We want to add a ducted underwater thruster to the range: 10 kgf (98 N) of static push, for kayaks, powered lifebuoys and small unmanned boats. Our dealers keep losing those orders because what we sell is too big for the job. Figure on 500 a year. It has to hold full thrust for as long as the battery lasts, and run astern too. It lives in sea water at 0 to 40 °C, down to 30 m, IP68. Customers have a 48 V battery and their own reversible, sensorless three-phase 30 A controller on board. Stay within 420 W from the battery and 2,900 rpm at the propeller.

It bolts to the plate the boats already carry: four M5 on a rectangle 30 mm across the thrust line and 20 mm along it. Keep it under 200 mm long without the cable, 145 mm wide and 145 mm tall from that plate, and under 1.5 kg without the cable, because people carry these boats to the water. The outlet must take the finger guard that dealers stock, which has six M3 screws on a 113 mm circle. Use our stock cable: 7 mm round, three cores, 1.5 m long. A dealer should be able to change a propeller with hand tools.

I'd like parts and labour to come in around 150 dollars. We're a small turning and milling shop. There's no more than 2,000 dollars for dedicated tooling, and one fitter puts these together, so please nothing that needs a special press or a second pair of hands.

## Design

**98 N from 420 W**

The supply limit sets the propeller. Thrust is coefficient × density × n² × D⁴. I assume 0.40 for a ducted propeller at standstill. With 101.2 mm at 2,900 rpm that gives 0.40 × 1,025 × 48.3² × 0.1012⁴ ≈ 100 N. I allow 1.0 N m of shaft torque, which is 304 W.

An 80 mm propeller would make a neater unit, but it needs 4,640 rpm and about 384 W at the shaft, so it breaks both limits. Filling the 145 mm width with a 118 mm propeller saves power, but torque rises with diameter to about 1.17 N m, and that means a bigger motor.

A gearbox would shrink the motor, but it adds gears, oil and fitting time to a product with a 150 dollar target. I drive the propeller directly. The stator is a bought wound one, 46 mm across with a 28 mm bore and a 40 mm stack. At 22 kPa of shear in the air gap, π/2 × 0.0275² × 0.04 × 22,000 gives 1.05 N m. That is only 5% over the propeller's need, before the drag of seals and iron. With drag the motor must make 13.2 A × 0.081 N m/A = 1.07 N m, which is 2% too much for it.

A slimmer pod would shade the propeller less. With a 21 mm bore, though, the stack grows to 40 × (28/21)² = 71 mm and the thruster to 206 mm, which is too long.

The winding has 14 turns a tooth and gives 119 rpm/V, so 2,900 rpm takes 24.4 V of back EMF. At about 13.2 A its 0.52 ohm loses 90 W. With cable, iron and seal drag I estimate 420 W in all, and full thrust down to about 37 V at the battery.

With 17 turns of thinner wire the current would be only 10.9 A, but thrust would fade below 37 × 17/14 ≈ 45 V, with charge still in the battery. A 48 V battery of 13 lithium-ion cells runs down to 13 × 3.0 = 39 V, and 15 turns would reach only 40 V.

**Keeping 30 m of water out**

A flooded motor needs no shaft seals, but rotor and stator each need a coating. At 0.5 mm apiece, the non-magnetic gap beside the 2.8 mm magnets grows from 1.1 to 2.1 mm. Torque falls by a fifth to about 0.84 N m, which is not enough. So the motor runs dry behind two 8 x 16 x 5 lip seals rated at 5 bar, against 3 bar at 30 m. Both face the water, with a 9 mm grease chamber between them. The 316 shaft has a hard-chromed track, where the rubbing speed is only 1.2 m/s. The propeller's seat is 7 mm, so the lips pass over the pin hole without touching its edge.

Two 608 bearings sit side by side in the tail housing and take thrust both ways. Going ahead, the hub pushes a 3 mm cross pin, and the shaft pushes the inner rings through a circlip. Depth adds 15 N on the shaft's end, so the groove's 4.0 mm² shoulder sees 113 / 4.0 = 28 MPa. Going astern, the cap nut pulls the shaft and its collar pushes the bearings against the housing. A 688 bearing floats at the nose under a 20 N wave washer, so heat can lengthen the shaft freely.

The pod is three pieces of 6061: tail housing, motor tube and nose cap. Both joints have an M50 x 1 thread behind two O-rings squeezed by 20%. The tube is thinnest at its mouths, at 1.45 mm, where 30 m gives 0.3 × 27 / 1.45 = 5.6 MPa. The stator is shrunk into the tube with 0.08 mm of interference. Warming the tube to 130 °C opens it by about 0.12 mm, so the stator drops in by hand and no press is needed.

**Holding the duct round the tips**

The throat is 103 mm, which leaves 0.9 mm at the blade tips. The duct is black acetal, about 285 g. In aluminium it would be 260 g heavier and take the thruster to about 1.6 kg. A mould for it would use up the tooling money, so it is turned from tube. At the outlet face the flared mouth has already opened past the guard's 113 mm circle. The M3 threads therefore start 5 mm in, where there is wall all round them, though only 0.4 mm on the inner side at first.

Four 5 mm rods of 316 hold the duct ahead of the propeller. I assume the duct carries up to half the thrust, 12 N per rod on a 36 mm lever. That gives 36 MPa in the full rod. The 3 mm neck of an M4 stud would see about 167 MPa, too near the yield of 316 for a load that comes and goes. So each rod stands 5 mm deep in a close socket, and the stud only holds it there. The grease chamber is bored 10 mm rather than the seals' 16 mm, because the sockets' drill points end 6.2 mm from the axis.

**One foot, one clamp**

A split ring, 30 mm long, grips the tube over the stator, where the wall is backed up. Two M4 bolts at 1.2 N m pull with about 3 kN, so friction far exceeds the 98 N. The ring covers three quarters of the stack, but a 0.05 mm film of water under it costs only about 1 °C.

The shaft lies 65 mm above the plate. Thrust then puts 98 × 65 = 6.4 N m into the foot, about 160 N on each of two M5 bolts. The price of this low axis is that the duct clears a flat plate by only 1 mm.

**Making and assembling 500**

Every visible piece we make is turned or milled from bar, tube or billet, so the shop needs no dedicated dies or moulds. The propeller starts as a turned blank. Its blades cover less than half the circle seen end on, so a ball mill reaches both faces. A ring holds the tips until the last cut. The tail housing's bearing seat, inner seal seat and spigot are cut in one chucking to keep them in line.

The cable leaves on the axis. Its gland passes through the nose cap from inside, and a square flange in a pocket stops it turning. One nut draws the gland in and squeezes a rubber bush onto the jacket. Resin behind the bush blocks water that creeps along the cores, which end in 3.5 mm bullet connectors.

The rotor is built with its bearings and screwed into the tail housing. The retainer's screws lie on a 34 mm circle so that they pass the 27 mm rotor. The magnets would snatch the rotor sideways as it enters the stator. A mandrel screwed into the shaft's nose end runs through the nose carrier's bore and prevents that, so one fitter can do it. The phases are plugged in, the nose is closed and the pod is leak-tested. The duct, propeller and clamp follow.

For service, the cap nut comes off with a 3 mm bar through its cross hole. The outer seal is then within reach. The inner one needs the tail housing and rotor out, which is workshop work.

**Against the brief**

- Thrust of 98 N at 2,900 rpm and 420 W: to be tested. The thrust coefficient and losses are estimates with no slack.
- Full thrust for the whole battery charge: not yet shown. The estimated 37 V is only 5% below the 39 V at which 13 lithium-ion cells cut out, so it must be measured with the motor warm. On a battery that runs lower, thrust fades at the end. Drag uses up the motor's 5% torque margin, so the stack must be lengthened, or the stator's maker must confirm 1.07 N m without a break, before release. Torque and temperature are then to be tested, always in water.
- Astern: met by the bearings and controller; the thrust astern is to be measured.
- 30 m and IP68: to be tested. The seals are rated at 5 bar.
- Sea water: missed. The wet aluminium is anodised, thread lock fills the strut sockets and paste covers bare spots, but the model has no anode, so the owner must rinse it in fresh water. Two zinc anodes must be added before release, in metal contact with the wet aluminium pieces: one on the pod and one that turns with the propeller, because greased bearings don't dependably connect the two. Their sizes and fixings have to be worked out, and so do bare contacts between the pieces, because anodising insulates, and whether the boats' plate draws on the zinc too. They use some of the 150 g left under the mass limit. With them fitted, the thruster is to be tested in sea water.
- 0 to 40 °C: at 0 °C the acetal shrinks and the tip gap is still about 0.8 mm. The rest is to be tested.
- Size: met, at 175 mm long, 128 mm wide and 129 mm tall, against 200, 145 and 145 mm.
- Mass: 1,350 g by estimate without the anodes, under 1.5 kg; to be weighed with them.
- Plate: the 30 x 20 mm pattern matches, but the 5.2 mm holes leave M5 bolts only 0.2 mm of play and must be opened to 5.5 mm. Cable: met, with a 7 mm bush and three phase plugs. Guard: the screw holes match, but it is to be tried on. Its screws must reach threads that start 5 mm in, and its ring must reach the outlet's rim, which begins at 117 mm across. The cable has no bend boot, only a rounded mouth in the nut, so its support near the nose has to be worked out.
- Controller: its 30 A covers about 13.2 A at full thrust and 27 A for starting, twice that. Its overload cut-out is set at 15.8 A, a fifth above full thrust; at 13 A it would trip there. It must also cap the speed at 2,900 rpm, or 48 V would drive the motor past that and past 420 W. Whether customers' controllers take these settings must be asked.
- Propeller change with hand tools: met, as a 3 mm bar undoes the cap nut and the hub slides off aft.
- Tooling: no moulds or dies; the mandrel and workholding are not costed and must be, against the 2,000 dollars.
- One fitter: met by the warmed tube and the mandrel. The rotor core and the bearings go on with an ordinary bench press.
- 150 dollars: not costed. Parts have to be priced and the work timed before release. Direct drive, a bought stator and common bar stock serve it.

design.py (build123d, millimetres) builds the pieces and their assembly, and ends with product, the parts list, where each made piece names the folder of its shop programs. Part 1 of 2:

FILE: design.py
"""Ducted underwater thruster, 10 kgf: a sealed brushless motor drives a three-blade propeller directly.

The pod's pieces are built along z, from the propeller end (tail) to the cable end (nose).
A station is a distance from the duct's exit face toward the nose.
"""
import math

from build123d import *


AXIS_H = 65  # foot to shaft
BREAK = 0.3  # broken edges
LEAD_IN = 0.5  # chamfer of seats and spigots
PITCH = {3: 0.5, 4: 0.7, 6: 1.0}  # ISO coarse threads
FINE = 1  # pitch of the housing and gland threads
POINT = 140  # drills' point angle

# Duct
DUCT_D, EXIT_D, THROAT_D = 128, 121, 103
DUCT_L = 62
EXIT_LAND = 1.8
FLARE_D, FLARE_L, FLARE_R = 107.2, 8, 13  # the rounded mouth behind the diffuser
THROAT_FROM, THROAT_TO = 21, 40
LIP_R = 2.2
GUARD_PCD, GUARD_HOLES, GUARD_MOUTH_D = 113, 6, 5
GUARD_MOUTH_L, GUARD_M, GUARD_THREAD = 5, 3, 7
RECESS_D, RECESS_R = 8, 59.5  # counterbores of the duct screws, and their floors from the axis

# Struts
STRUTS, STRUT_AT, STRUT_D = 4, 51, 5
STRUT_HOLE_D = 5.1
STRUT_SEAT_D, STRUT_SEAT_R = 7.5, 20.3  # spot faces on the tail cone
SOCKET_L, SOCKET_PLAY = 5, 0.02  # the full rod stands in a close socket, which takes the bending off its stud
SOCKET_FLOOR_R = STRUT_SEAT_R - SOCKET_L
STRUT_L = RECESS_R - SOCKET_FLOOR_R
STUD_M, STUD_L, STUD_NECK_D, STUD_NECK_L = 4, 6, 3, 1.2
SOCKET_THREAD = 7.1
DUCT_SCREW_M, DUCT_SCREW_L, STRUT_THREAD = 3, 6, 7
STRUT_SLOT_W, STRUT_SLOT_L = 1, 0.8  # for a screwdriver

# Propeller, right-handed
PROP_D, BLADES, PROP_AT, PROP_ANGLE = 101.2, 3, 27.5, 36
PROP_PITCH = 100
BLADE_W, BLADE_WIDEST, BLADE_EDGE_R = 36.8, 48, 62  # seen along the shaft, both edges are arcs
ROOT_T, TIP_T, CAMBER = 3.4, 1.8, 0.2
BLEND_L, BLEND_H = 5, 2  # the root swells into the hub, round enough for a ball mill
HUB_D, HUB_L = 23, 21
HUB_BORE = 7  # smaller than the seal track, so the lips pass clear over the pin hole
HUB_RECESS_D, HUB_RECESS_L = 12.5, 1.4  # takes the ISO 7089 M6 washer
PIN_D, PIN_L, PIN_SLOT_W, PIN_SLOT_DEPTH = 3, 14, 3.1, 3.5  # ISO 2338; the hub's closed slot keeps it in the shaft
HUB_WASHER = (6.4, 12, 1.6)
CAP_D, CAP_L, CAP_M, CAP_THREAD = 21, 16, 6, 7.5
TOMMY_D, TOMMY_FROM_TIP, TOMMY_ANGLE = 3, 3, -6  # for a tommy bar 45 long, which goes in and turns inside the duct

# Pod
POD_D = 53.9
TAIL_AT, TAIL_END_D = 39, 29
TAIL_L = 33
# Both housing joints: two radial O-rings ahead of a fine thread
JOINT_M, JOINT_BORE, JOINT_PLAY = 50, 51, 0.06
CORD, GROOVE_W, GROOVE_DEPTH, GROOVE_LAND = 1.5, 2.1, 1.2, 1.2
JOINT_RING_D = 48
SPIGOT_L, SPIGOT_BORE, RELIEF_L, SPIGOT_NECK_D = 14, 44, 2, 48.5
GROOVES = [GROOVE_LAND + k * (GROOVE_W + GROOVE_LAND) for k in range(2)]
SEALING_L = GROOVES[-1] + GROOVE_W + GROOVE_LAND
MOUTH_L, MOUTH_THREAD_TO, MOUTH_RELIEF_D = 9, 14.5, 50.4
RING_LEAD_L, RING_LEAD_H = 0.8, 0.3  # 20 degree lead-in for O-rings and lip seals
SEAM = 0.2  # the nose cap seats on the carrier, so its seam stays open

# Shaft seals and their grease chamber
SHAFT_D = 8
SEAL_D, SEAL_W = 16, 5
BORE_CLIP_EDGE, BORE_CLIP_GROOVE_D, BORE_CLIP_SLOT, BORE_CLIP_T = 1.2, 16.8, 1.1, 1  # DIN 472 16 x 1
CHAMBER_D, CHAMBER_L = 10, 9  # a seal is pressed in from each side of it, so neither passes the port
SEAL_FROM = BORE_CLIP_EDGE + BORE_CLIP_SLOT
CHAMBER_FROM = SEAL_FROM + SEAL_W
SEAL_TO = CHAMBER_FROM + CHAMBER_L + SEAL_W
SEAL_BORE_TO = SEAL_TO + SEAL_FROM
PORT_ANGLE, PORT_M, PORT_SEAT_D, PORT_SEAT_R, PORT_D, PLUG_L = 45, 4, 9.5, 18.3, 2, 6
PLUG_WASHER = (4.3, 9, 0.8)

# Bearings: bore, inner ring, outside, width
TAIL_BEARING = (SHAFT_D, 12.5, 22, 7)  # 608
NOSE_BEARING = (SHAFT_D, 10.6, 16, 5)  # 688
BALL, RACE_PLAY, SHIELD_T = 0.29, 0.02, 0.4  # a ball, as a share of outside less bore
SHOULDER_D, CLIP_ROOM = 18, 0.9
BEARING_FROM = SEAL_BORE_TO + CLIP_ROOM
BEARING_NIP = 0.3  # the outer rings stand proud by more than their widths stray, so the retainer clamps them
TAIL_FLOOR = BEARING_FROM + 2 * TAIL_BEARING[3] - BEARING_NIP
RETAINER_D, RETAINER_T, RETAINER_PCD, RETAINER_SCREWS = 43.6, 3, 34, 3
RETAINER_M, RETAINER_HOLE_D, RETAINER_SCREW_L, RETAINER_THREAD = 3, 3.4, 8, 6.5
POCKET_R, POCKET_W, POCKET_ARC, POCKET_L = 17, 7, 70, 14  # lightening pockets between the screws
CLIP_GROOVE_D, CLIP_SLOT, CLIP_T = 7.6, 0.9, 0.8  # DIN 471 8 x 0.8
WAVE_D, WAVE_BORE, WAVE_T, WAVE_H = 15.6, 12.8, 0.2, 0.9  # drawn as fitted; it is 1.9 high when free

# Motor: twelve slots, ten poles
STATOR_D, STATOR_BORE, STACK_L, SLOTS = 46, 28, 40, 12
YOKE_T, TOOTH_W, SHOE_T, SLOT_MOUTH, LINER_T, COIL_HEAD = 2.6, 3.6, 1, 1.8, 0.15, 4
LEAD_R, LEAD_D, LEAD_L, PHASES = 17.7, 2, 4, 3
SHRINK = 0.08  # the tube, warmed to 130 C, shrinks onto the stator
STEP_D, STEP_T = 43, 1.5
POLES, MAGNET_ARC, BOND = 10, 35.7, 0.1  # the arcs close the ring but for their glue lines, so they space themselves
CORE_D, CORE_BORE, CORE_FLANGE_D, CORE_FLANGE_L = 20, 10, 25.5, 2
CORE_PRESS, CORE_LAND, CORE_PLAY = 0.03, 10, 0.02  # tight on a land beside the collar; the rest of the seat guides it
SLEEVE_D, SLEEVE_T = 27, 0.5

# Nose bearing carrier
CARRIER_D, CARRIER_T, CARRIER_PILOT_L, CARRIER_PRESS = 48.6, 4, 2.5, 0.04
CARRIER_PILOT_D = STATOR_D - SHRINK + CARRIER_PRESS
CARRIER_BOSS_D, CARRIER_BOSS_L, CARRIER_BORE = 22, 3.5, 12  # the bore guides the mandrel on which the rotor goes in
WINDOW_W, WINDOW_ARC = 7, 50  # the phase sockets pass with the carrier turned half this arc either way, and a puller hooks in
COIL_GAP = 1

# Nose cap, gland and cable
NOSE_RIM_R, NOSE_CROWN_R, NOSE_FLAT_D = 12, 36, 22
NOSE_ROOM_L, NOSE_ROOM_D, NOSE_WALL = 5.5, 28, 7
SPANNER_HOLES, SPANNER_HOLE_D, SPANNER_HOLE_Z, SPANNER_HOLE_L = 2, 3, 3, 3  # blind, in the cap's side, for a pin spanner
BOSS_D, BOSS_L, BOSS_R, BOSS_FLATS, BOSS_ANGLE = 21, 6.5, 4, 20, 26  # the gland's nut
BELL_D, BELL_R = 7.5, 1.2  # the cable bends over the nut's rounded mouth
CABLE_D = 7
# The gland passes through the cap from inside. Its nut squeezes a rubber bush onto the jacket, and resin behind the bush blocks the cable
GLAND_M, GLAND_BORE, GLAND_RING_D, GLAND_GROOVE_FROM = 16, 17, 14, 1.8
GLAND_NECK_D = GLAND_BORE - 2 * GROOVE_DEPTH
NUT_DEPTH, NUT_RELIEF_D, NUT_RELIEF_L, STUB_L = 5, 16.4, 1.5, 4.5
FLANGE_D, FLANGE_FLATS, FLANGE_T = 21, 19, 2
KEY_PLAY, KEY_DEPTH, KEY_CORNER_R = 0.2, 1.5, 4  # a square pocket in the cap holds the flange while the nut is turned
BUSH_D, BUSH_L, BUSH_SQUEEZE = 11, 6, 0.6  # the bush is drawn at its free length
FOLLOWER_D, FOLLOWER_BORE, FOLLOWER_T = 10.8, 7.2, 1.5
BUSH_FROM = NUT_DEPTH - FOLLOWER_T + BUSH_SQUEEZE - BUSH_L
JACKET_HOLE_D, JACKET_HOLE_L = 7.2, 1.5
CUP_D, CUP_L, CUP_OUTSIDE, JACKET_IN = 11, 10, 14, 7
CUP_FLOOR = BUSH_FROM - JACKET_HOLE_L
CUP_RIM = CUP_FLOOR - CUP_L
CORE_WIRE_D, CORE_LAY_R, CORE_BEND_R = 2.4, 1.5, 7.5
CORE_CLIMB, CORE_TURN, CORE_CURL = 17.5, 156, 73.5  # each core curls round the nose to its plug
BULLET_D, BULLET_OUTSIDE, BULLET_L, BULLET_PIN_L, SOLDER_CUP_L = 3.5, 5, 7.8, 4, 3  # 3.5 mm bullet connectors in heat-shrink

# Clamp bracket
CLAMP_AT, CLAMP_L = 94, 30
CLAMP_D, CLAMP_BORE, SLIT = 61, 54, 4
EARS_W, EARS_TOP, EAR_BLEND = 13, 40, 5
WEB_T, NECK_BLEND, FOOT_BLEND = 6, 8, 5
FOOT_W, FOOT_T, CORNER_R, CLAMP_EDGE = 42, 4.5, 0.8, 0.4
FOOT_HOLE_D, FOOT_HOLES_X, FOOT_HOLES_Y = 5.2, 30, 20  # for M5
BOLT_M, BOLT_L, BOLT_H, BOLT_PITCH, BOLT_HOLE_D, BOLT_SEAT_D = 4, 18, 34, 16, 4.5, 9  # each bolt's tip stands a thread past its nut
BOLT_WASHER = (4.3, 8, 0.5)

# Stations
HUB_AT = PROP_AT - HUB_L / 2
PIN_AT = HUB_AT + HUB_L - PIN_SLOT_DEPTH + PIN_D / 2
CAP_AT = HUB_AT + HUB_RECESS_L - HUB_WASHER[2]
BEARING_AT = TAIL_AT + BEARING_FROM
RETAINER_AT = BEARING_AT + 2 * TAIL_BEARING[3]
TUBE_AT = TAIL_AT + TAIL_L
STATOR_AT = TUBE_AT + MOUTH_THREAD_TO + RELIEF_L + STEP_T
CARRIER_AT = STATOR_AT + STACK_L + COIL_HEAD + COIL_GAP
NOSE_BEARING_AT = CARRIER_AT - CARRIER_BOSS_L
NOSE_AT = CARRIER_AT + CARRIER_T + SPIGOT_L
TUBE_L = NOSE_AT - SEAM - TUBE_AT
CROWN_Z = -math.sqrt((NOSE_CROWN_R - NOSE_RIM_R) ** 2 - (POD_D / 2 - NOSE_RIM_R) ** 2)
NOSE_L = CROWN_Z + math.sqrt(NOSE_CROWN_R**2 - (NOSE_FLAT_D / 2) ** 2)
GLAND_AT = NOSE_AT + NOSE_L
SOCKET_AT = STATOR_AT + STACK_L + COIL_HEAD + LEAD_L - SOLDER_CUP_L
PLUG_AT = SOCKET_AT + BULLET_L - BULLET_PIN_L

# Shaft, measured from its threaded end
SHAFT_AT = CAP_AT - 6
SHAFT_L = NOSE_BEARING_AT + NOSE_BEARING[3] - SHAFT_AT
SHAFT_NECK_D, SHAFT_NECK_L, COLLAR_D = 4.6, 2, 12
SEAT_FROM = HUB_AT + HUB_RECESS_L + LEAD_IN - SHAFT_AT
SEAT_TO, RAMP_L = HUB_AT + HUB_L + BREAK - SHAFT_AT, 1.5  # the ramp opens the seals' lips
CHROME = 0.025  # hard chrome on the seal track; the track is drawn as ground, and is f7 once plated and polished
SEAT_D, TRACK_D, JOURNAL_D = HUB_BORE - 0.02, SHAFT_D - 0.02 - 2 * CHROME, SHAFT_D + 0.004  # f7 under the hub, k5 in the bearings
PIN_SINK_D = 3.8
MANDREL_M, MANDREL_THREAD, CENTRE_D = 4, 8, 5  # a tapped centre in the nose end takes the guide mandrel
JOURNAL_FROM, COLLAR_FROM = BEARING_AT - SHAFT_AT, RETAINER_AT - SHAFT_AT
COLLAR_TO, CORE_SEAT_TO = STATOR_AT - CORE_FLANGE_L - SHAFT_AT, NOSE_BEARING_AT - SHAFT_AT
LAND_D, GUIDE_D, LAND_TO = CORE_BORE + CORE_PRESS, CORE_BORE - CORE_PLAY, COLLAR_TO + CORE_LAND

BASE = (Align.CENTER, Align.CENTER, Align.MIN)
TOP = (Align.CENTER, Align.CENTER, Align.MAX)


def radial(angle, radius, z):
    """A plane at that radius, facing outward."""
    out = Vector(1, 0, 0).rotate(Axis.Z, angle)
    return Plane(out * radius + Vector(0, 0, z), x_dir=(0, 0, 1), z_dir=out)


def drilled_depth(m, thread):
    return thread + 2 * PITCH[m]


def tapped_hole(m, thread):
    """A blind tapped hole, from z = 0 downward."""
    core, depth = (m - PITCH[m]) / 2, drilled_depth(m, thread)
    with BuildPart(mode=Mode.PRIVATE) as hole:
        with BuildSketch(Plane.XZ):
            Polygon((0, 0), (0, -depth - core / math.tan(math.radians(POINT / 2))), (core, -depth), (core, -thread), (m / 2, -thread), (m / 2, 0), align=None)
        revolve(axis=Axis.Z)
    return hole.part


def spigot_outline(shoulder, way):
    """The male half of a housing joint as (radius, z), from its shoulder to its end; way is +1 or -1 along z."""
    land, groove = (JOINT_BORE - JOINT_PLAY) / 2, JOINT_BORE / 2 - GROOVE_DEPTH
    neck, crest = SPIGOT_NECK_D / 2, JOINT_M / 2
    points = [(land, 0)]
    for z in GROOVES:
        points += [(land, z), (groove, z), (groove, z + GROOVE_W), (land, z + GROOVE_W)]
    points += [(land, SEALING_L - BREAK), (land - BREAK, SEALING_L), (neck, SEALING_L), (neck, SEALING_L + RELIEF_L), (crest, SEALING_L + RELIEF_L)]
    points += [(crest, SPIGOT_L - (crest - neck)), (neck, SPIGOT_L), (SPIGOT_BORE / 2 + BREAK, SPIGOT_L), (SPIGOT_BORE / 2, SPIGOT_L - BREAK)]
    return [(r, shoulder + way * z) for r, z in points]


def mouth_outline(end, way, depth):
    """The female half of a housing joint, from the tube's end to the bottom of the thread's relief."""
    bore, crest, relief = JOINT_BORE / 2, JOINT_M / 2, MOUTH_RELIEF_D / 2
    points = [(POD_D / 2, BREAK), (POD_D / 2 - BREAK, 0), (bore + RING_LEAD_H, 0), (bore, RING_LEAD_L), (bore, MOUTH_L - LEAD_IN), (crest, MOUTH_L)]
    points += [(crest, depth - RELIEF_L), (relief, depth - RELIEF_L), (relief, depth)]
    return [(r, end + way * z) for r, z in points]


def duct_section():
    """The duct's foil: bell mouth, throat, diffuser and a rounded exit."""
    lip = Vector(DUCT_D / 2 - LIP_R, DUCT_L - LIP_R)
    across, along = lip.X - THROAT_D / 2, lip.Y - THROAT_TO
    bell_r = (across**2 + along**2 - LIP_R**2) / (2 * (across - LIP_R))
    bell_end = lip + (lip - Vector(THROAT_D / 2 + bell_r, THROAT_TO)).normalized() * LIP_R
    with BuildSketch(mode=Mode.PRIVATE) as section:
        with BuildLine():
            Polyline((EXIT_D / 2 - EXIT_LAND, 0), (EXIT_D / 2 - BREAK, 0), (EXIT_D / 2, BREAK), (DUCT_D / 2, lip.Y))
            ThreePointArc((DUCT_D / 2, lip.Y), (lip.X, DUCT_L), bell_end)
            RadiusArc(bell_end, (THROAT_D / 2, THROAT_TO), -bell_r)
            Polyline((THROAT_D / 2, THROAT_TO), (THROAT_D / 2, THROAT_FROM), (FLARE_D / 2, FLARE_L))
            RadiusArc((FLARE_D / 2, FLARE_L), (EXIT_D / 2 - EXIT_LAND, 0), -FLARE_R)
        make_face()
    return section.sketch


def make_duct():
    with BuildPart() as duct:
        revolve(Plane.XZ * duct_section(), Axis.Z)
        with Locations(*[radial(360 * k / STRUTS, RECESS_R, STRUT_AT) for k in range(STRUTS)]):
            Cylinder(RECESS_D / 2, DUCT_D / 2 - RECESS_R + 1, align=BASE, mode=Mode.SUBTRACT)
            Cylinder(STRUT_HOLE_D / 2, RECESS_R - THROAT_D / 2, align=TOP, mode=Mode.SUBTRACT)
        with Locations(Plane.XY.offset(GUARD_MOUTH_L).reverse()):  # holes for a guard
            with PolarLocations(GUARD_PCD / 2, GUARD_HOLES, 90):
                Cylinder(GUARD_MOUTH_D / 2, GUARD_MOUTH_L, align=BASE, mode=Mode.SUBTRACT)
                add(tapped_hole(GUARD_M, GUARD_THREAD), mode=Mode.SUBTRACT)
    return duct.part


def make_strut():
    """z = 0 is the shoulder that seats on the socket's floor."""
    rod, foot, crest, neck = STRUT_D / 2, (STRUT_D - SOCKET_PLAY) / 2, STUD_M / 2, STUD_NECK_D / 2
    with BuildPart() as strut:
        with BuildSketch(Plane.XZ):
            Polygon((0, -STUD_L), (neck, -STUD_L), (crest, crest - neck - STUD_L), (crest, -STUD_NECK_L), (neck, -STUD_NECK_L), (neck, 0), (foot, 0),
                    (foot, SOCKET_L), (rod, SOCKET_L + LEAD_IN), (rod, STRUT_L - BREAK), (rod - BREAK, STRUT_L), (0, STRUT_L), align=None)
        revolve(axis=Axis.Z)
        with Locations((0, 0, STRUT_L)):
            add(tapped_hole(DUCT_SCREW_M, STRUT_THREAD), mode=Mode.SUBTRACT)
            Box(2 * STRUT_D, STRUT_SLOT_W, STRUT_SLOT_L, align=TOP, mode=Mode.SUBTRACT)
    return strut.part


def blade_point(r, turn):
    """A point of the blade's section on the cylinder of radius r; turn runs from the leading edge over the back (0 to pi) and the face."""
    centre = Vector(BLADE_WIDEST, BLADE_EDGE_R - BLADE_W / 2)
    half_angle = math.acos((r**2 + centre.length**2 - BLADE_EDGE_R**2) / (2 * r * centre.length)) - math.atan2(centre.Y, centre.X)
    slope = math.atan(PROP_PITCH / (math.tau * r))
    swell = BLEND_H * max(1 - (r - HUB_D / 2) / BLEND_L, 0) ** 5
    thick = ROOT_T + (TIP_T - ROOT_T) * (2 * r - HUB_D) / (PROP_D - HUB_D)
    full = math.sin(turn)
    along = (r * half_angle / math.cos(slope) + swell) * math.cos(turn)
    off = full * (swell + thick * (0.4 + 0.1 * full**2)) + CAMBER * thick * full**2
    angle = (along * math.cos(slope) - off * math.sin(slope)) / r
    return r * math.cos(angle), r * math.sin(angle), along * math.sin(slope) + off * math.cos(slope)


def blade():
    """One blade along +x, lofted through sections that lie closer together toward the root."""
    root, tip, rows, steps = HUB_D / 2 - 0.2, PROP_D / 2 + 1, 18, 12
    radii = [root + (tip - root) * k / rows * (0.1 + 0.9 * k / rows) for k in range(rows + 1)]
    sections = [Wire([Edge.make_spline([blade_point(r, math.pi * (side + k / steps)) for k in range(steps + 1)], parameters=list(range(steps + 1))) for side in (0, 1)]) for r in radii]
    skin = Shell.make_loft(sections)
    rims = skin.edges().sort_by(lambda e: math.hypot(e.center().X, e.center().Y))
    ends = [Face.make_surface_from_curves(back, face.reversed()) for back, face in (rims[:2], rims[-2:])]
    return Solid(Shell([*skin.faces(), *ends]))


def make_propeller():
    """z = 0 is the blades' middle plane."""
    with BuildPart(mode=Mode.PRIVATE) as slot:
        with BuildSketch():
            SlotCenterToCenter(PIN_L, PIN_SLOT_W)
        extrude(amount=-PIN_SLOT_DEPTH)
        fillet(slot.edges().group_by(Axis.Z)[0], PIN_D / 2)
    with BuildPart() as propeller:
        Cylinder(HUB_D / 2, HUB_L, rotation=(0, 0, 180 / BLADES))
        with Locations(Plane.XY.offset(-HUB_L / 2).reverse()):
            CounterBoreHole(HUB_BORE / 2, HUB_RECESS_D / 2, HUB_RECESS_L)
        chamfer([e for e in propeller.edges().filter_by(GeomType.CIRCLE) if abs(e.arc_center.Z) > HUB_L / 2 - BREAK], BREAK)
        with Locations((0, 0, HUB_L / 2)):
            add(slot.part, mode=Mode.SUBTRACT)
        with PolarLocations(0, BLADES):
            add(blade())
        Cylinder(PROP_D / 2, 2 * HUB_L, rotation=(0, 0, 180 / BLADES), mode=Mode.INTERSECT)
    return propeller.part


def make_cap_nut():
    """z = 0 is the face that bears on the washer."""
    r = CAP_D / 2
    with BuildPart() as cap:
        with BuildSketch(Plane.XZ):
            with BuildLine():
                Polyline((0, -CAP_L), (0, 0), (r - BREAK, 0), (r, -BREAK), (r, r - CAP_L))
                RadiusArc((r, r - CAP_L), (0, -CAP_L), r)
            make_face()
        revolve(axis=Axis.Z)
        add(tapped_hole(CAP_M, CAP_THREAD), mode=Mode.SUBTRACT)
        with Locations((0, 0, TOMMY_FROM_TIP - CAP_L)):
            Cylinder(TOMMY_D / 2, CAP_D, rotation=(90, 0, 0), mode=Mode.SUBTRACT)
    return cap.part


def seal_seat_outline(mouth, way):
    """A shaft seal's seat as (radius, z), from its mouth past the circlip's groove to the chamber; both edges that the seal's rim meets have a lead-in."""
    seal, groove = SEAL_D / 2, BORE_CLIP_GROOVE_D / 2
    points = [(seal + RING_LEAD_H, 0), (seal, RING_LEAD_L), (seal, BORE_CLIP_EDGE), (groove, BORE_CLIP_EDGE), (groove, SEAL_FROM),
              (seal + RING_LEAD_H, SEAL_FROM), (seal, SEAL_FROM + RING_LEAD_L), (seal, CHAMBER_FROM), (CHAMBER_D / 2, CHAMBER_FROM)]
    return [(r, mouth + way * z) for r, z in points]


def tail_section():
    """z = 0 is the end behind the propeller."""
    pod, end, seat = POD_D / 2, TAIL_END_D / 2, TAIL_BEARING[2] / 2
    ogive_r = ((TAIL_L - BREAK) ** 2 + (pod - end) ** 2) / (2 * (pod - end))
    with BuildSketch(mode=Mode.PRIVATE) as section:
        with BuildLine():
            RadiusArc((end, 0), (pod, TAIL_L - BREAK), -ogive_r)
            Polyline((pod, TAIL_L - BREAK), (pod - BREAK, TAIL_L), *spigot_outline(TAIL_L, 1), (SPIGOT_BORE / 2, TAIL_FLOOR),
                     (seat + LEAD_IN, TAIL_FLOOR), (seat, TAIL_FLOOR - LEAD_IN), (seat, BEARING_FROM), (SHOULDER_D / 2, BEARING_FROM),
                     (SHOULDER_D / 2, SEAL_BORE_TO), *seal_seat_outline(SEAL_BORE_TO, -1), *seal_seat_outline(0, 1)[::-1], (end, 0))
        make_face()
    return section.sketch


def make_tail_housing():
    with BuildPart() as tail:
        revolve(Plane.XZ * tail_section(), Axis.Z)
        with Locations(*[radial(360 * k / STRUTS, STRUT_SEAT_R, STRUT_AT - TAIL_AT) for k in range(STRUTS)]):
            Cylinder(STRUT_SEAT_D / 2, POD_D / 2, align=BASE, mode=Mode.SUBTRACT)
            Cylinder(STRUT_D / 2, SOCKET_L, align=TOP, mode=Mode.SUBTRACT)
            Cone(STRUT_D / 2, STRUT_D / 2 + BREAK, BREAK, align=TOP, mode=Mode.SUBTRACT)
            with Locations((0, 0, -SOCKET_L)):
                add(tapped_hole(STUD_M, SOCKET_THREAD), mode=Mode.SUBTRACT)
        with Locations(radial(-PORT_ANGLE, PORT_SEAT_R, STRUT_AT - TAIL_AT)):  # fill and test port
            Cylinder(PORT_SEAT_D / 2, POD_D / 2, align=BASE, mode=Mode.SUBTRACT)
            add(tapped_hole(PORT_M, PLUG_L + BREAK), mode=Mode.SUBTRACT)
            Cylinder(PORT_D / 2, PORT_SEAT_R, align=TOP, mode=Mode.SUBTRACT)
        with Locations((0, 0, TAIL_FLOOR)):
            with PolarLocations(RETAINER_PCD / 2, RETAINER_SCREWS):
                add(tapped_hole(RETAINER_M, RETAINER_THREAD), mode=Mode.SUBTRACT)
        with BuildSketch(Plane.XY.offset(TAIL_FLOOR)):
            for k in range(RETAINER_SCREWS):
                SlotArc(Edge.make_circle(POCKET_R, start_angle=-POCKET_ARC / 2, end_angle=POCKET_ARC / 2).rotate(Axis.Z, 360 * (k + 0.5) / RETAINER_SCREWS), POCKET_W)
        extrude(amount=-POCKET_L, mode=Mode.SUBTRACT)
    return tail.part


def make_motor_tube():
    """z = 0 is the tail end."""
    seat, step = (STATOR_D - SHRINK) / 2, STEP_D / 2
    step_from, step_to, ledge = MOUTH_THREAD_TO + RELIEF_L, STATOR_AT - TUBE_AT, CARRIER_AT + CARRIER_PILOT_L - TUBE_AT
    with BuildPart() as tube:
        with BuildSketch(Plane.XZ):
            Polygon(*mouth_outline(TUBE_L, -1, TUBE_L - ledge), (seat + LEAD_IN, ledge), (seat, ledge - LEAD_IN), (seat, step_to), (step, step_to), (step, step_from),
                    *mouth_outline(0, 1, step_from)[::-1], align=None)
        revolve(axis=Axis.Z)
    return tube.part


def nose_section():
    """z = 0 is the shoulder."""
    pod, bore, seat = POD_D / 2, GLAND_BORE / 2, NOSE_L - NOSE_WALL
    rim = Vector(pod - NOSE_RIM_R, BREAK)
    knuckle = Vector(0, CROWN_Z) + (Vector(rim.X, 0) - Vector(0, CROWN_Z)).normalized() * NOSE_CROWN_R
    with BuildSketch(mode=Mode.PRIVATE) as section:
        with BuildLine():
            RadiusArc((pod, BREAK), knuckle, -NOSE_RIM_R)
            RadiusArc(knuckle, (NOSE_FLAT_D / 2, NOSE_L), -NOSE_CROWN_R)
            Polyline((NOSE_FLAT_D / 2, NOSE_L), (bore + BREAK, NOSE_L), (bore, NOSE_L - BREAK), (bore, seat + RING_LEAD_L), (bore + RING_LEAD_H, seat),
                     (bore + RING_LEAD_H, seat - KEY_DEPTH), (NOSE_ROOM_D / 2, seat - KEY_DEPTH), (SPIGOT_BORE / 2, NOSE_ROOM_L),
                     *spigot_outline(0, -1)[::-1], (pod - BREAK, 0), (pod, BREAK))
        make_face()
    return section.sketch


def make_nose_cap():
    with BuildPart() as nose:
        revolve(Plane.XZ * nose_section(), Axis.Z)
        with BuildSketch(Plane.XY.offset(NOSE_L - NOSE_WALL)):
            RectangleRounded(FLANGE_FLATS + KEY_PLAY, FLANGE_FLATS + KEY_PLAY, KEY_CORNER_R)
        extrude(amount=-KEY_DEPTH, mode=Mode.SUBTRACT)
        with Locations(*[radial(360 * k / SPANNER_HOLES, POD_D / 2, SPANNER_HOLE_Z) for k in range(SPANNER_HOLES)]):
            Cylinder(SPANNER_HOLE_D / 2, SPANNER_HOLE_L, align=TOP, mode=Mode.SUBTRACT)
    return nose.part


def make_cable_gland():
    """z = 0 is level with the nose cap's outer face."""
    crest, neck, land, flange, tail = GLAND_M / 2, GLAND_NECK_D / 2, (GLAND_BORE - JOINT_PLAY) / 2, FLANGE_D / 2, CUP_OUTSIDE / 2
    seat, hole, cup, groove, back = BUSH_D / 2, JACKET_HOLE_D / 2, CUP_D / 2, GLAND_GROOVE_FROM - NOSE_WALL, -NOSE_WALL - FLANGE_T
    outside = [(neck, STUB_L), (crest, STUB_L - crest + neck), (crest, 0), (neck, 0), (neck, -RELIEF_L), (land - BREAK, -RELIEF_L), (land, -RELIEF_L - BREAK),
               (land, groove + GROOVE_W), (neck, groove + GROOVE_W), (neck, groove), (land, groove), (land, -NOSE_WALL),
               (flange - BREAK, -NOSE_WALL), (flange, -NOSE_WALL - BREAK), (flange, back), (tail, back), (tail, CUP_RIM)]
    inside = [(cup + BREAK, CUP_RIM), (cup, CUP_RIM + BREAK), (cup, CUP_FLOOR), (hole, CUP_FLOOR), (hole, BUSH_FROM), (seat, BUSH_FROM), (seat, STUB_L - BREAK), (seat + BREAK, STUB_L)]
    with BuildPart() as gland:
        with BuildSketch(Plane.XZ):
            Polygon(*outside, *inside, align=None)
        revolve(axis=Axis.Z)
        Box(FLANGE_FLATS, FLANGE_FLATS, 4 * CUP_L, mode=Mode.INTERSECT)
    return gland.part


def gland_nut_section():
    """z = 0 is the face that seats on the nose cap."""
    boss, crest, relief, mouth = BOSS_D / 2, GLAND_M / 2, NUT_RELIEF_D / 2, BELL_D / 2
    with BuildSketch(mode=Mode.PRIVATE) as section:
        with BuildLine():
            RadiusArc((boss, BOSS_L - BOSS_R), (boss - BOSS_R, BOSS_L), -BOSS_R)
            Line((boss - BOSS_R, BOSS_L), (mouth + BELL_R, BOSS_L))
            RadiusArc((mouth + BELL_R, BOSS_L), (mouth, BOSS_L - BELL_R), -BELL_R)
            Polyline((mouth, BOSS_L - BELL_R), (mouth, NUT_DEPTH), (relief, NUT_DEPTH), (relief, NUT_DEPTH - NUT_RELIEF_L), (crest, NUT_DEPTH - NUT_RELIEF_L),
                     (crest, 0), (boss, 0), (boss, BOSS_L - BOSS_R))
        make_face()
    return section.sketch


def make_gland_nut():
    with BuildPart() as nut:
        revolve(Plane.XZ * gland_nut_section(), Axis.Z)
        Box(BOSS_FLATS, BOSS_FLATS, 2 * BOSS_L, mode=Mode.INTERSECT)  # spanner flats
    return nut.part


def make_gland_follower():
    """The nut slips on it, so the bush and the cable aren't twisted."""
    return ring(FOLLOWER_BORE, FOLLOWER_D, FOLLOWER_T)


def bracket_outline():
    """The bracket seen along the pod, before it is slit; the origin is on the pod's axis and the foot is at -y."""
    with BuildSketch(mode=Mode.PRIVATE) as outline:
        Circle(CLAMP_D / 2)
        Rectangle(EARS_W, EARS_TOP, align=(Align.CENTER, Align.MIN))
        Rectangle(WEB_T, AXIS_H, align=(Align.CENTER, Align.MAX))
        with Locations((0, -AXIS_H)):
            Rectangle(FOOT_W, FOOT_T, align=(Align.CENTER, Align.MIN))
        corners = lambda x, low, high: [v for v in outline.vertices() if abs(abs(v.X) - x) < 0.01 and low < v.Y < high]
        fillet(corners(EARS_W / 2, 0, CLAMP_D / 2), EAR_BLEND)
        fillet(corners(WEB_T / 2, -CLAMP_D / 2, 0), NECK_BLEND)
        fillet(corners(WEB_T / 2, -AXIS_H, FOOT_T + 1 - AXIS_H), FOOT_BLEND)
        fillet(corners(FOOT_W / 2, -AXIS_H - 1, -CLAMP_D / 2) + corners(EARS_W / 2, EARS_TOP - 1, EARS_TOP + 1), CORNER_R)
    return outline.sketch


def make_clamp_bracket():
    with BuildPart() as bracket:
        extrude(bracket_outline(), CLAMP_L / 2, both=True)
        Hole(CLAMP_BORE / 2)
        ends = bracket.edges().group_by(Axis.Z)
        chamfer(ends[0] + ends[-1], CLAMP_EDGE)
        for side in (-1, 1):
            with Locations(*[Plane((side * EARS_W / 2, BOLT_H, z), z_dir=(side, 0, 0)) for z in (-BOLT_PITCH / 2, BOLT_PITCH / 2)]):
                Cylinder(BOLT_SEAT_D / 2, CLAMP_D / 2, align=BASE, mode=Mode.SUBTRACT)
                Cylinder(BOLT_HOLE_D / 2, EARS_W, align=TOP, mode=Mode.SUBTRACT)
        with Locations(Plane.XZ.offset(AXIS_H)):
            with GridLocations(FOOT_HOLES_X, FOOT_HOLES_Y, 2, 2):
                Cylinder(FOOT_HOLE_D / 2, FOOT_T, align=TOP, mode=Mode.SUBTRACT)
        Box(SLIT, EARS_TOP, CLAMP_L, align=(Align.CENTER, Align.MIN, Align.CENTER), mode=Mode.SUBTRACT)
    return bracket.part


def shaft_outline():
    """(radius, z) from the threaded end to the nose end."""
    crest, neck, hub, track, journal = CAP_M / 2, SHAFT_NECK_D / 2, SEAT_D / 2, TRACK_D / 2, JOURNAL_D / 2
    collar, land, seat = COLLAR_D / 2, LAND_D / 2, GUIDE_D / 2
    return [(neck, 0), (crest, crest - neck), (crest, SEAT_FROM - SHAFT_NECK_L), (neck, SEAT_FROM - SHAFT_NECK_L), (neck, SEAT_FROM),
            (hub - BREAK, SEAT_FROM), (hub, SEAT_FROM + BREAK), (hub, SEAT_TO), (track, SEAT_TO + RAMP_L),
            (track, JOURNAL_FROM - CLIP_SLOT), (CLIP_GROOVE_D / 2, JOURNAL_FROM - CLIP_SLOT), (CLIP_GROOVE_D / 2, JOURNAL_FROM), (journal, JOURNAL_FROM),
            (journal, COLLAR_FROM), (collar - BREAK, COLLAR_FROM), (collar, COLLAR_FROM + BREAK), (collar, COLLAR_TO), (land, COLLAR_TO), (land, LAND_TO), (seat, LAND_TO),
            (seat, CORE_SEAT_TO - RING_LEAD_L), (seat - RING_LEAD_H, CORE_SEAT_TO), (journal, CORE_SEAT_TO), (journal, SHAFT_L - LEAD_IN), (journal - LEAD_IN, SHAFT_L)]


def make_shaft():
    with BuildPart() as shaft:
        with BuildSketch(Plane.XZ):
            Polygon((0, 0), *shaft_outline(), (0, SHAFT_L), align=None)
        revolve(axis=Axis.Z)
        with Locations(*[radial(angle, SEAT_D / 2, PIN_AT - SHAFT_AT) for angle in (0, 180)]):
            CounterSinkHole(PIN_D / 2, PIN_SINK_D / 2, SEAT_D / 2, counter_sink_angle=90)
        with Locations((0, 0, SHAFT_L)):
            add(tapped_hole(MANDREL_M, MANDREL_THREAD), mode=Mode.SUBTRACT)
            CounterSinkHole(MANDREL_M / 2, CENTRE_D / 2, MANDREL_M, counter_sink_angle=60)
    return shaft.part


def make_rotor_core():
    """z = 0 is the flange's face that the magnets stand on."""
    with BuildPart() as core:
        Cylinder(CORE_D / 2, STACK_L, align=BASE)
        Cylinder(CORE_FLANGE_D / 2, CORE_FLANGE_L, align=TOP)
        Hole(CORE_BORE / 2)
        ends = core.edges().filter_by(GeomType.CIRCLE).group_by(Axis.Z)
        chamfer(ends[0] + ends[-1], BREAK)
    return core.part


def make_magnet_sleeve():
    return ring(SLEEVE_D - 2 * SLEEVE_T, SLEEVE_D, STACK_L)


def make_bearing_retainer():
    with BuildPart() as retainer:
        Cylinder(RETAINER_D / 2, RETAINER_T, align=BASE)
        Hole(SHOULDER_D / 2)
        chamfer(retainer.edges().filter_by(GeomType.CIRCLE), BREAK)
        with PolarLocations(RETAINER_PCD / 2, RETAINER_SCREWS):
            Hole(RETAINER_HOLE_D / 2)
    return retainer.part


def make_bearing_carrier():
    """z = 0 is the face toward the windings."""
    seat, boss, pilot, flange = NOSE_BEARING[2] / 2, CARRIER_BOSS_D / 2, CARRIER_PILOT_D / 2, CARRIER_D / 2
    floor = NOSE_BEARING[3] + WAVE_H - CARRIER_BOSS_L
    with BuildPart() as carrier:
        with BuildSketch(Plane.XZ):
            Polygon((seat + LEAD_IN, -CARRIER_BOSS_L), (boss - BREAK, -CARRIER_BOSS_L), (boss, BREAK - CARRIER_BOSS_L), (boss, 0), (pilot - LEAD_IN, 0), (pilot, LEAD_IN),
                    (pilot, CARRIER_PILOT_L), (flange, CARRIER_PILOT_L), (flange, CARRIER_T - BREAK), (flange - BREAK, CARRIER_T), (CARRIER_BORE / 2, CARRIER_T),
                    (CARRIER_BORE / 2, floor), (seat, floor), (seat, LEAD_IN - CARRIER_BOSS_L), align=None)
        revolve(axis=Axis.Z)
        with BuildSketch():
            for k in range(PHASES):
                SlotArc(Edge.make_circle(LEAD_R, start_angle=-WINDOW_ARC / 2, end_angle=WINDOW_ARC / 2).rotate(Axis.Z, 360 * k / PHASES), WINDOW_W)
        extrude(amount=CARRIER_T, mode=Mode.SUBTRACT)
    return carrier.part


# Bought parts
def ring(bore, outside, width):
    with BuildPart(mode=Mode.PRIVATE) as plain:
        Cylinder(outside / 2, width, align=BASE)
        Hole(bore / 2)
    return plain.part


def make_stator_stack():
    with BuildPart() as stack:
        with BuildSketch():
            Circle(STATOR_D / 2)
            Circle(STATOR_D / 2 - YOKE_T, mode=Mode.SUBTRACT)
            Circle(STATOR_BORE / 2 + SHOE_T)
            with PolarLocations((STATOR_D - YOKE_T + STATOR_BORE) / 4, SLOTS):
                Rectangle((STATOR_D - YOKE_T - STATOR_BORE) / 2, TOOTH_W)
            Circle(STATOR_BORE / 2, mode=Mode.SUBTRACT)
            with PolarLocations(STATOR_BORE / 2, SLOTS, 180 / SLOTS):
                Rectangle(3 * SHOE_T, SLOT_MOUTH, mode=Mode.SUBTRACT)
        extrude(amount=STACK_L)
    return stack.part


def make_stator_windings():
    """Twelve tooth coils, their links along the nose end, and the three phase leads."""
    inner, outer = STATOR_BORE / 2 + SHOE_T + LINER_T, STATOR_D / 2 - YOKE_T - LINER_T
    with BuildPart() as windings:
        with BuildSketch(Plane.XZ) as section:
            with Locations(((inner + outer) / 2, STACK_L / 2)):
                Rectangle(outer - inner, STACK_L + 2 * COIL_HEAD)
            chamfer(section.vertices(), COIL_HEAD / 4)
        revolve(axis=Axis.Z)
        with PolarLocations(LEAD_R, SLOTS):
            Box(STATOR_BORE / 3, TOOTH_W + 2 * LINER_T, STACK_L, align=BASE, mode=Mode.SUBTRACT)
        with Locations((0, 0, STACK_L + COIL_HEAD / 2)):
            with PolarLocations(LEAD_R, SLOTS, 180 / SLOTS):
                Box(STATOR_BORE / 3, 4 * LINER_T, 2 * STACK_L, align=TOP, mode=Mode.SUBTRACT)
        with Locations((0, 0, STACK_L + COIL_HEAD)):
            with PolarLocations(LEAD_R, PHASES):
                Cylinder(LEAD_D / 2, LEAD_L, align=BASE)
    return windings.part


def make_rotor_magnet():
    inner, outer = CORE_D / 2 + BOND, SLEEVE_D / 2 - SLEEVE_T - BOND
    with BuildPart() as magnet:
        with BuildSketch(Plane.XZ) as section:
            with Locations((inner, 0)):
                Rectangle(outer - inner, STACK_L, align=Align.MIN)
            chamfer(section.vertices().group_by(Axis.X)[-1], LEAD_IN)  # leads the sleeve on
        revolve(axis=Axis.Z, revolution_arc=MAGNET_ARC)
    return magnet.part


def make_inner_ring(bore, land, outside, width):
    with BuildPart() as inner:
        add(ring(bore, land, width))
        chamfer(inner.edges().filter_by(GeomType.CIRCLE).group_by(SortBy.RADIUS)[0], BREAK)
        with Locations((0, 0, width / 2)):
            Torus((bore + outside) / 4, BALL * (outside - bore) / 2 + RACE_PLAY, mode=Mode.SUBTRACT)
    return inner.part


def make_outer_ring(bore, land, outside, width):
    """With its balls and shields in one solid"""
    pitch, ball = (bore + outside) / 2, BALL * (outside - bore)
    with BuildPart() as outer:
        add(ring(land + 2 * BREAK, outside, width))
        chamfer(outer.edges().filter_by(GeomType.CIRCLE).group_by(SortBy.RADIUS)[-1], BREAK)
        with Locations((0, 0, width / 2)):
            Cylinder(pitch - land / 2, width - 2 * SHIELD_T, mode=Mode.SUBTRACT)
            with PolarLocations(pitch / 2, int(2 * pitch / ball)):
                Sphere(ball / 2, rotation=(0, 90, 0))
    return outer.part


def make_shaft_seal():
    """z = 0 is its back; the sprung lip faces the water at +z."""
    r, h, w = TRACK_D / 2, (SEAL_D - TRACK_D) / 2, SEAL_W
    case = [(0.93, 0), (1, 0.1), (1, 0.9), (0.93, 1), (0.76, 1), (0.72, 0.95), (0.72, 0.28)]
    lip = [(0.3, 0.28), (0.25, 0.42), (0.3, 0.56), (0.3, 0.76), (0.36, 0.8), (0.36, 0.88), (0.3, 0.95), (0.23, 0.95), (0, 0.72), (0.205, 0.28), (0.22, 0)]
    with BuildPart() as seal:
        with BuildSketch(Plane.XZ):
            with BuildLine():
                Polyline(*[(r + a * h, b * w) for a, b in case], *[(r + a * w, b * w) for a, b in lip], close=True)
            make_face()
            with Locations((r + 0.34 * w, 0.66 * w)):
                Circle(0.07 * w)  # garter spring
        revolve(axis=Axis.Z)
    return seal.part


def make_o_ring(bore):
    with BuildPart() as o_ring:
        Torus((bore + CORD) / 2, CORD / 2)
    return o_ring.part


def make_bore_circlip(lug=3.8, back=2, eye=1.7, gap=4.2):
    outer = BORE_CLIP_GROOVE_D / 2
    reach, across = outer - lug + eye, gap / 2 + eye
    turn = math.asin(across / reach)
    with BuildPart() as clip:
        with BuildSketch() as flat:
            Circle(outer + back)
            with Locations((0, -0.2 * back)):
                Circle(outer - 0.8 * back, mode=Mode.SUBTRACT)
            with Locations(Rot(0, 0, math.degrees(turn)) * Pos(-gap / 4, -outer)):
                Rectangle(2 * eye + gap / 2, 2 * lug)
            mirror(about=Plane.YZ)
            Circle(outer, mode=Mode.INTERSECT)
            Rectangle(gap, 2 * outer, align=(Align.CENTER, Align.MAX), mode=Mode.SUBTRACT)
            fillet(flat.vertices(), 0.2 * back)
            with Locations(*[(side * across, -reach * math.cos(turn)) for side in (-1, 1)]):
                Circle(eye / 2, mode=Mode.SUBTRACT)
        extrude(amount=BORE_CLIP_T)
    return clip.part


def make_shaft_circlip(lug=3.2, back=1.5, eye=1.2, wide=2.4, gap=1.8):
    inner, across = CLIP_GROOVE_D / 2, (gap + wide) / 2
    with BuildPart() as clip:
        with BuildSketch() as flat:
            with Locations((0, 0.2 * back)):
                Circle(inner + 0.8 * back)
            with Locations((-across, -0.6 * inner), (across, -0.6 * inner)):
                Rectangle(wide, inner + lug, align=(Align.CENTER, Align.MAX))
            Circle(inner + lug, mode=Mode.INTERSECT)
            Circle(inner, mode=Mode.SUBTRACT)
            Rectangle(gap, inner + 2 * lug, align=(Align.CENTER, Align.MAX), mode=Mode.SUBTRACT)
            fillet(flat.vertices(), 0.15 * back)
            down = math.sqrt((inner + lug - eye) ** 2 - across**2)
            with Locations((-across, -down), (across, -down)):
                Circle(eye / 2, mode=Mode.SUBTRACT)
        extrude(amount=CLIP_T)
    return clip.part


def make_wave_washer():
    wave, turns = (WAVE_H - WAVE_T) / 2, [math.radians(a) for a in range(0, 360, 10)]
    rims = [Edge.make_spline([(d / 2 * math.cos(a), d / 2 * math.sin(a), wave + wave * math.cos(3 * a)) for a in turns], periodic=True) for d in (WAVE_BORE, WAVE_D)]
    with BuildPart() as washer:
        extrude(Face.make_surface_from_curves(*rims), amount=WAVE_T, dir=(0, 0, 1))
    return washer.part


def make_drive_pin():
    with BuildPart() as pin:
        Cylinder(PIN_D / 2, PIN_L, align=BASE)
        chamfer(pin.edges().filter_by(GeomType.CIRCLE), BREAK)
    return pin.part


def make_cap_screw(m, length):
    """ISO 4762."""
    head, key = {3: (5.5, 2.5), 4: (7, 3)}[m]
    with BuildPart() as screw:
        Cylinder(head / 2, m, align=BASE)
        Cylinder(m / 2, length, align=TOP)
        ends = screw.edges().filter_by(GeomType.CIRCLE).sort_by(Axis.Z)
        chamfer([ends[0], ends[-1]], m / 10)
        with BuildSketch(Plane.XY.offset(m)):
            RegularPolygon(key / 2, 6, major_radius=False)
        extrude(amount=-0.55 * m, mode=Mode.SUBTRACT)
    return screw.part


def make_fill_plug(head=7.6, high=2.2, key=2.5):
    """ISO 7380."""
    with BuildPart() as plug:
        with BuildSketch(Plane.XZ):
            with BuildLine():
                Polyline((0.8 * PORT_M / 2, high), (0, high), (0, -PLUG_L), (PORT_M / 2 - LEAD_IN, -PLUG_L), (PORT_M / 2, LEAD_IN - PLUG_L), (PORT_M / 2, 0), (head / 2, 0), (head / 2, BREAK))
                RadiusArc((head / 2, BREAK), (0.8 * PORT_M / 2, high), -PORT_M)
            make_face()
        revolve(axis=Axis.Z)
        with BuildSketch(Plane.XY.offset(high)):
            RegularPolygon(key / 2, 6, major_radius=False)
        extrude(amount=-0.6 * high, mode=Mode.SUBTRACT)
    return plug.part


def make_clamp_nut(flats=7, high=3.2):
    """ISO 4032."""
    with BuildPart() as nut:
        Cylinder(flats / 2 + 0.7, high, align=BASE)
        chamfer(nut.edges().filter_by(GeomType.CIRCLE), 0.7)
        with BuildSketch():
            RegularPolygon(flats / 2, 6, major_radius=False)
        extrude(amount=high, mode=Mode.INTERSECT)
        Hole(BOLT_M / 2)
    return nut.part

def make_phase_socket():
    """z = 0 is the solder cup's end."""
    with BuildPart() as socket:
        Cylinder(BULLET_OUTSIDE / 2, BULLET_L, align=BASE)
        chamfer(socket.edges().filter_by(GeomType.CIRCLE), BREAK)
        Cylinder(LEAD_D / 2, SOLDER_CUP_L, align=BASE, mode=Mode.SUBTRACT)
        with Locations((0, 0, BULLET_L)):
            Cylinder(BULLET_D / 2, BULLET_PIN_L + BREAK, align=TOP, mode=Mode.SUBTRACT)
    return socket.part


def make_phase_plug():
    """z = 0 is the pin's tip."""
    with BuildPart() as plug:
        Cylinder(BULLET_D / 2, BULLET_PIN_L, align=BASE)
        chamfer(plug.edges().sort_by(Axis.Z)[0], LEAD_IN)
        with Locations((0, 0, BULLET_L)):
            Cylinder(BULLET_OUTSIDE / 2, BULLET_L - BULLET_PIN_L, align=TOP)
            Cylinder(CORE_WIRE_D / 2, SOLDER_CUP_L, align=TOP, mode=Mode.SUBTRACT)
    return plug.part


def make_potting():
    """Resin that fills the gland's cup, round the jacket's end and the three cores; z = 0 is the cup's floor."""
    with BuildPart() as resin:
        Cylinder(CUP_D / 2, CUP_L, align=TOP)
        Hole(CABLE_D / 2, JACKET_IN)
        with PolarLocations(CORE_LAY_R, PHASES, CORE_CURL):
            Hole(CORE_WIRE_D / 2)
    return resin.part


def at(station, angle=0):
    """On the shaft's axis, z toward the nose; the angle runs from +x toward the top, seen from astern."""
    return Pos(0, station, AXIS_H) * Rot(-90, 0, 0) * Rot(0, 0, -angle)


def spoke(angle, radius):
    """In the struts' plane, z outward."""
    return at(STRUT_AT) * radial(-angle, radius, 0).location


def point(station, radius=0, angle=0):
    return list((at(station, angle) * Pos(radius, 0, 0)).position)


if __name__ == "__main__":
    FLIP = Rot(180, 0, 0)
    strut, magnet, seal, socket, plug = make_strut(), make_rotor_magnet(), make_shaft_seal(), make_phase_socket(), make_phase_plug()
    tail_inner, tail_outer = make_inner_ring(*TAIL_BEARING), make_outer_ring(*TAIL_BEARING)
    joint_ring, seal_clip = make_o_ring(JOINT_RING_D), make_bore_circlip()
    duct_washer, clamp_washer, nut = ring(3.2, 7, 0.5), ring(*BOLT_WASHER), make_clamp_nut()
    duct_screw, retainer_screw, bolt = make_cap_screw(DUCT_SCREW_M, DUCT_SCREW_L), make_cap_screw(RETAINER_M, RETAINER_SCREW_L), make_cap_screw(BOLT_M, BOLT_L)
    strut_angles = [360 * k / STRUTS for k in range(STRUTS)]
    phase_angles = [360 * k / PHASES for k in range(PHASES)]
    tail_bearings = [BEARING_AT, BEARING_AT + TAIL_BEARING[3]]
    ring_stations = [s + way * (z + GROOVE_W / 2) for s, way in ((TUBE_AT, 1), (NOSE_AT, -1)) for z in GROOVES]
    bolt_stations = [CLAMP_AT + (CLAMP_L + side * BOLT_PITCH) / 2 for side in (-1, 1)]
    assembly = Compound(children=[
        at(TUBE_AT) * make_motor_tube(),  # Motor tube-1
        at(TAIL_AT) * make_tail_housing(),  # Tail housing-1
        at(NOSE_AT) * make_nose_cap(),  # Nose cap-1
        at(GLAND_AT) * make_cable_gland(),  # Cable gland-1
        at(GLAND_AT, BOSS_ANGLE) * make_gland_nut(),  # Gland nut-1
        at(GLAND_AT + BUSH_FROM) * ring(CABLE_D, BUSH_D, BUSH_L),  # Gland bush-1
        at(GLAND_AT + NUT_DEPTH - FOLLOWER_T) * make_gland_follower(),  # Gland follower-1
        at(0) * make_duct(),  # Duct-1
        *[spoke(a, SOCKET_FLOOR_R) * strut for a in strut_angles],  # Strut
        *[spoke(a, RECESS_R) * duct_washer for a in strut_angles],  # Duct washer
        *[spoke(a, RECESS_R + 0.5) * duct_screw for a in strut_angles],  # Duct screw
        at(CLAMP_AT + CLAMP_L / 2, 180) * make_clamp_bracket(),  # Clamp bracket-1
        *[Pos(side * EARS_W / 2, s, AXIS_H + BOLT_H) * Rot(0, side * 90, 0) * clamp_washer for side in (-1, 1) for s in bolt_stations],  # Clamp washer
        *[Pos(-EARS_W / 2 - BOLT_WASHER[2], s, AXIS_H + BOLT_H) * Rot(0, -90, 0) * bolt for s in bolt_stations],  # Clamp bolt
        *[Pos(EARS_W / 2 + BOLT_WASHER[2], s, AXIS_H + BOLT_H) * Rot(0, 90, 0) * Rot(0, 0, 30) * nut for s in bolt_stations],  # Clamp nut
        at(PROP_AT, PROP_ANGLE) * make_propeller(),  # Propeller-1
        at(CAP_AT, 90 + TOMMY_ANGLE) * make_cap_nut(),  # Cap nut-1
        at(CAP_AT) * ring(*HUB_WASHER),  # Hub washer-1
        at(PIN_AT, PROP_ANGLE) * Rot(0, 90, 0) * Pos(0, 0, -PIN_L / 2) * make_drive_pin(),  # Drive pin-1
        at(SHAFT_AT, PROP_ANGLE) * make_shaft(),  # Shaft-1
        at(STATOR_AT) * make_rotor_core(),  # Rotor core-1
        *[at(STATOR_AT, 360 * k / POLES) * magnet for k in range(POLES)],  # Rotor magnet
        at(STATOR_AT) * make_magnet_sleeve(),  # Magnet sleeve-1
        at(STATOR_AT) * make_stator_stack(),  # Stator stack-1
        at(STATOR_AT) * make_stator_windings(),  # Stator windings-1
        *[at(s) * tail_inner for s in tail_bearings],  # Tail bearing inner ring
        *[at(s) * tail_outer for s in tail_bearings],  # Tail bearing outer ring
        at(BEARING_AT - CLIP_T) * make_shaft_circlip(),  # Shaft circlip-1
        at(RETAINER_AT) * make_bearing_retainer(),  # Bearing retainer-1
        *[at(RETAINER_AT + RETAINER_T, 360 * k / RETAINER_SCREWS) * Pos(RETAINER_PCD / 2, 0) * retainer_screw for k in range(RETAINER_SCREWS)],  # Retainer screw
        at(NOSE_BEARING_AT) * make_inner_ring(*NOSE_BEARING),  # Nose bearing inner ring-1
        at(NOSE_BEARING_AT) * make_outer_ring(*NOSE_BEARING),  # Nose bearing outer ring-1
        at(NOSE_BEARING_AT + NOSE_BEARING[3]) * make_wave_washer(),  # Wave washer-1
        at(CARRIER_AT) * make_bearing_carrier(),  # Bearing carrier-1
        *[at(TAIL_AT + z) * FLIP * seal for z in (SEAL_TO, CHAMBER_FROM)],  # Shaft seal
        *[at(TAIL_AT + z) * seal_clip for z in (SEAL_TO, SEAL_FROM - BORE_CLIP_T)],  # Seal circlip
        spoke(PORT_ANGLE, PORT_SEAT_R) * ring(*PLUG_WASHER),  # Plug sealing washer-1
        spoke(PORT_ANGLE, PORT_SEAT_R + PLUG_WASHER[2]) * make_fill_plug(),  # Fill plug-1
        *[at(s) * joint_ring for s in ring_stations],  # Housing O-ring
        at(GLAND_AT - NOSE_WALL + GLAND_GROOVE_FROM + GROOVE_W / 2) * make_o_ring(GLAND_RING_D),  # Gland O-ring-1
        *[at(SOCKET_AT, a) * Pos(LEAD_R, 0) * socket for a in phase_angles],  # Phase socket
        *[at(PLUG_AT, a) * Pos(LEAD_R, 0) * plug for a in phase_angles],  # Phase plug
        at(GLAND_AT + CUP_FLOOR) * make_potting(),  # Potting-1
    ])

    def copies(name, count):
        return [f"{name}-{k + 1}" for k in range(count)]

    def thread(male, d, start, end, pitch=None):
        return {"male": male, "d": d, "pitch": pitch or PITCH[d], "from": list(start), "to": list(end)}

    def on_axis(male, d, start, end, pitch=None):
        return thread(male, d, (0, 0, start), (0, 0, end), pitch)

    def phase_core(angle):
        """From the jacket's end through the resin, out and round the nose in a climbing curl, and back into its plug."""
        start, plug_end, climb = angle - CORE_CURL, PLUG_AT + BULLET_L, math.radians(CORE_CLIMB)
        radius = CORE_BEND_R * math.cos(climb) ** 2
        centre = at(GLAND_AT + CUP_RIM, start) * Pos(CORE_LAY_R + CORE_BEND_R * (1 + math.sin(climb)), -radius, -CORE_BEND_R * math.cos(climb))

        def curl(turn):
            heading = centre * Rot(0, 0, -turn) * Pos(0, radius, radius * math.radians(turn) * math.tan(climb)) * Rot(0, -CORE_CLIMB, 0)
            return ["pod", list(heading.position), list(heading.x_axis.direction)]

        return {"d": CORE_WIRE_D, "finish": "red plastic", "through": [
            *[["pod", point(GLAND_AT + z, CORE_LAY_R, start), AFT] for z in (CUP_FLOOR - JACKET_IN, CUP_RIM)],
            *[curl(turn) for turn in (0, CORE_TURN / 2, CORE_TURN)],
            *[["pod", point(s, LEAD_R, angle), AFT] for s in (plug_end, plug_end - SOLDER_CUP_L)]]}

    def spigot_fits(shoulder, way):
        """The land that centres a housing joint, and the floors of its O-rings' grooves."""
        return [{"at": [0, (JOINT_BORE - JOINT_PLAY) / 2, shoulder + way * GROOVE_LAND / 2], "size": "js7"},
                *[{"at": [0, JOINT_BORE / 2 - GROOVE_DEPTH, shoulder + way * (z + GROOVE_W / 2)], "size": "h9", "ra": 1.6} for z in GROOVES]]

    def spigot_datums(shoulder, way):
        return [[0, POD_D / 2 - 2 * BREAK, shoulder], spigot_fits(shoulder, way)[0]["at"]]

    AFT, FORE = [0, -1, 0], [0, 1, 0]
    outward = lambda a: list(spoke(a, 0).z_axis.direction)
    ALUMINIUM, BLACK, STAINLESS = "aluminium 6061-T6", "#1c1c1f anodised aluminium", "stainless steel 316"
    STATOR = "frameless brushless motor stator 46 x 40, bore 28, 12 slots, 14 turns a tooth in star, 48 V, 119 rpm/V, 1.0 N m"
    THRUST, RPM, TORQUE, PEAK_TORQUE = 98, 2900, 1.0, 2.1  # N, N m
    magnets = copies("Rotor magnet", POLES)
    product = {
        "name": "Ducted underwater thruster, 10 kgf",
        "yearly": 500,
        "pieces": {
            "Duct": {"folder": "duct", "material": "acetal (POM)", "finish": "#141416 plastic"},
            "Propeller": {"folder": "propeller", "material": ALUMINIUM, "finish": "#574c2e anodised aluminium"},
            "Cap nut": {"folder": "cap_nut", "material": STAINLESS, "finish": "polished stainless steel", "threads": [on_axis(False, CAP_M, 0, -CAP_THREAD)]},
            "Strut": {"folder": "strut", "material": STAINLESS, "finish": "polished stainless steel", "threads": [on_axis(True, STUD_M, -STUD_NECK_L, -STUD_L)]},
            "Tail housing": {"folder": "tail_housing", "material": ALUMINIUM, "finish": BLACK, "threads": [
                on_axis(True, JOINT_M, TAIL_L + SEALING_L + RELIEF_L, TAIL_L + SPIGOT_L, FINE),
                *[thread(False, STUD_M, *[radial(a, SOCKET_FLOOR_R - depth, STRUT_AT - TAIL_AT).origin for depth in (0, SOCKET_THREAD)]) for a in strut_angles]]},
            "Motor tube": {"folder": "motor_tube", "material": ALUMINIUM, "finish": BLACK, "threads": [
                on_axis(False, JOINT_M, MOUTH_L, MOUTH_THREAD_TO, FINE), on_axis(False, JOINT_M, TUBE_L - MOUTH_L, CARRIER_AT + CARRIER_PILOT_L + RELIEF_L - TUBE_AT, FINE)]},
            "Nose cap": {"folder": "nose_cap", "material": ALUMINIUM, "finish": BLACK, "threads": [on_axis(True, JOINT_M, -SEALING_L - RELIEF_L, -SPIGOT_L, FINE)]},
            "Cable gland": {"folder": "cable_gland", "material": ALUMINIUM, "finish": BLACK, "threads": [on_axis(True, GLAND_M, 0, STUB_L, FINE)]},
            "Gland nut": {"folder": "gland_nut", "material": ALUMINIUM, "finish": BLACK, "threads": [on_axis(False, GLAND_M, 0, NUT_DEPTH - NUT_RELIEF_L, FINE)]},
            "Gland follower": {"folder": "gland_follower", "material": "acetal (POM)", "finish": "#141416 plastic"},
            "Clamp bracket": {"folder": "clamp_bracket", "material": ALUMINIUM, "finish": BLACK},
            "Shaft": {"folder": "shaft", "material": STAINLESS, "finish": "stainless steel", "threads": [
                on_axis(True, CAP_M, 0, SEAT_FROM - SHAFT_NECK_L), on_axis(False, MANDREL_M, SHAFT_L, SHAFT_L - MANDREL_THREAD)]},
            "Rotor core": {"folder": "rotor_core", "material": "free-cutting steel 11SMnPb30", "finish": "blackened steel"},
            "Magnet sleeve": {"folder": "magnet_sleeve", "material": "stainless steel 304", "finish": "stainless steel"},
            "Bearing retainer": {"folder": "bearing_retainer", "material": ALUMINIUM, "finish": "aluminium"},
            "Bearing carrier": {"folder": "bearing_carrier", "material": ALUMINIUM, "finish": "aluminium"},
            # Stack and windings are one bought wound stator, and neither moves; the rotor is the maker's own
            "Stator stack": {"bought": STATOR, "material": "laminated silicon steel", "finish": "steel", "grams": 190},
            "Stator windings": {"bought": STATOR, "material": "copper, varnished", "finish": "copper", "grams": 75},
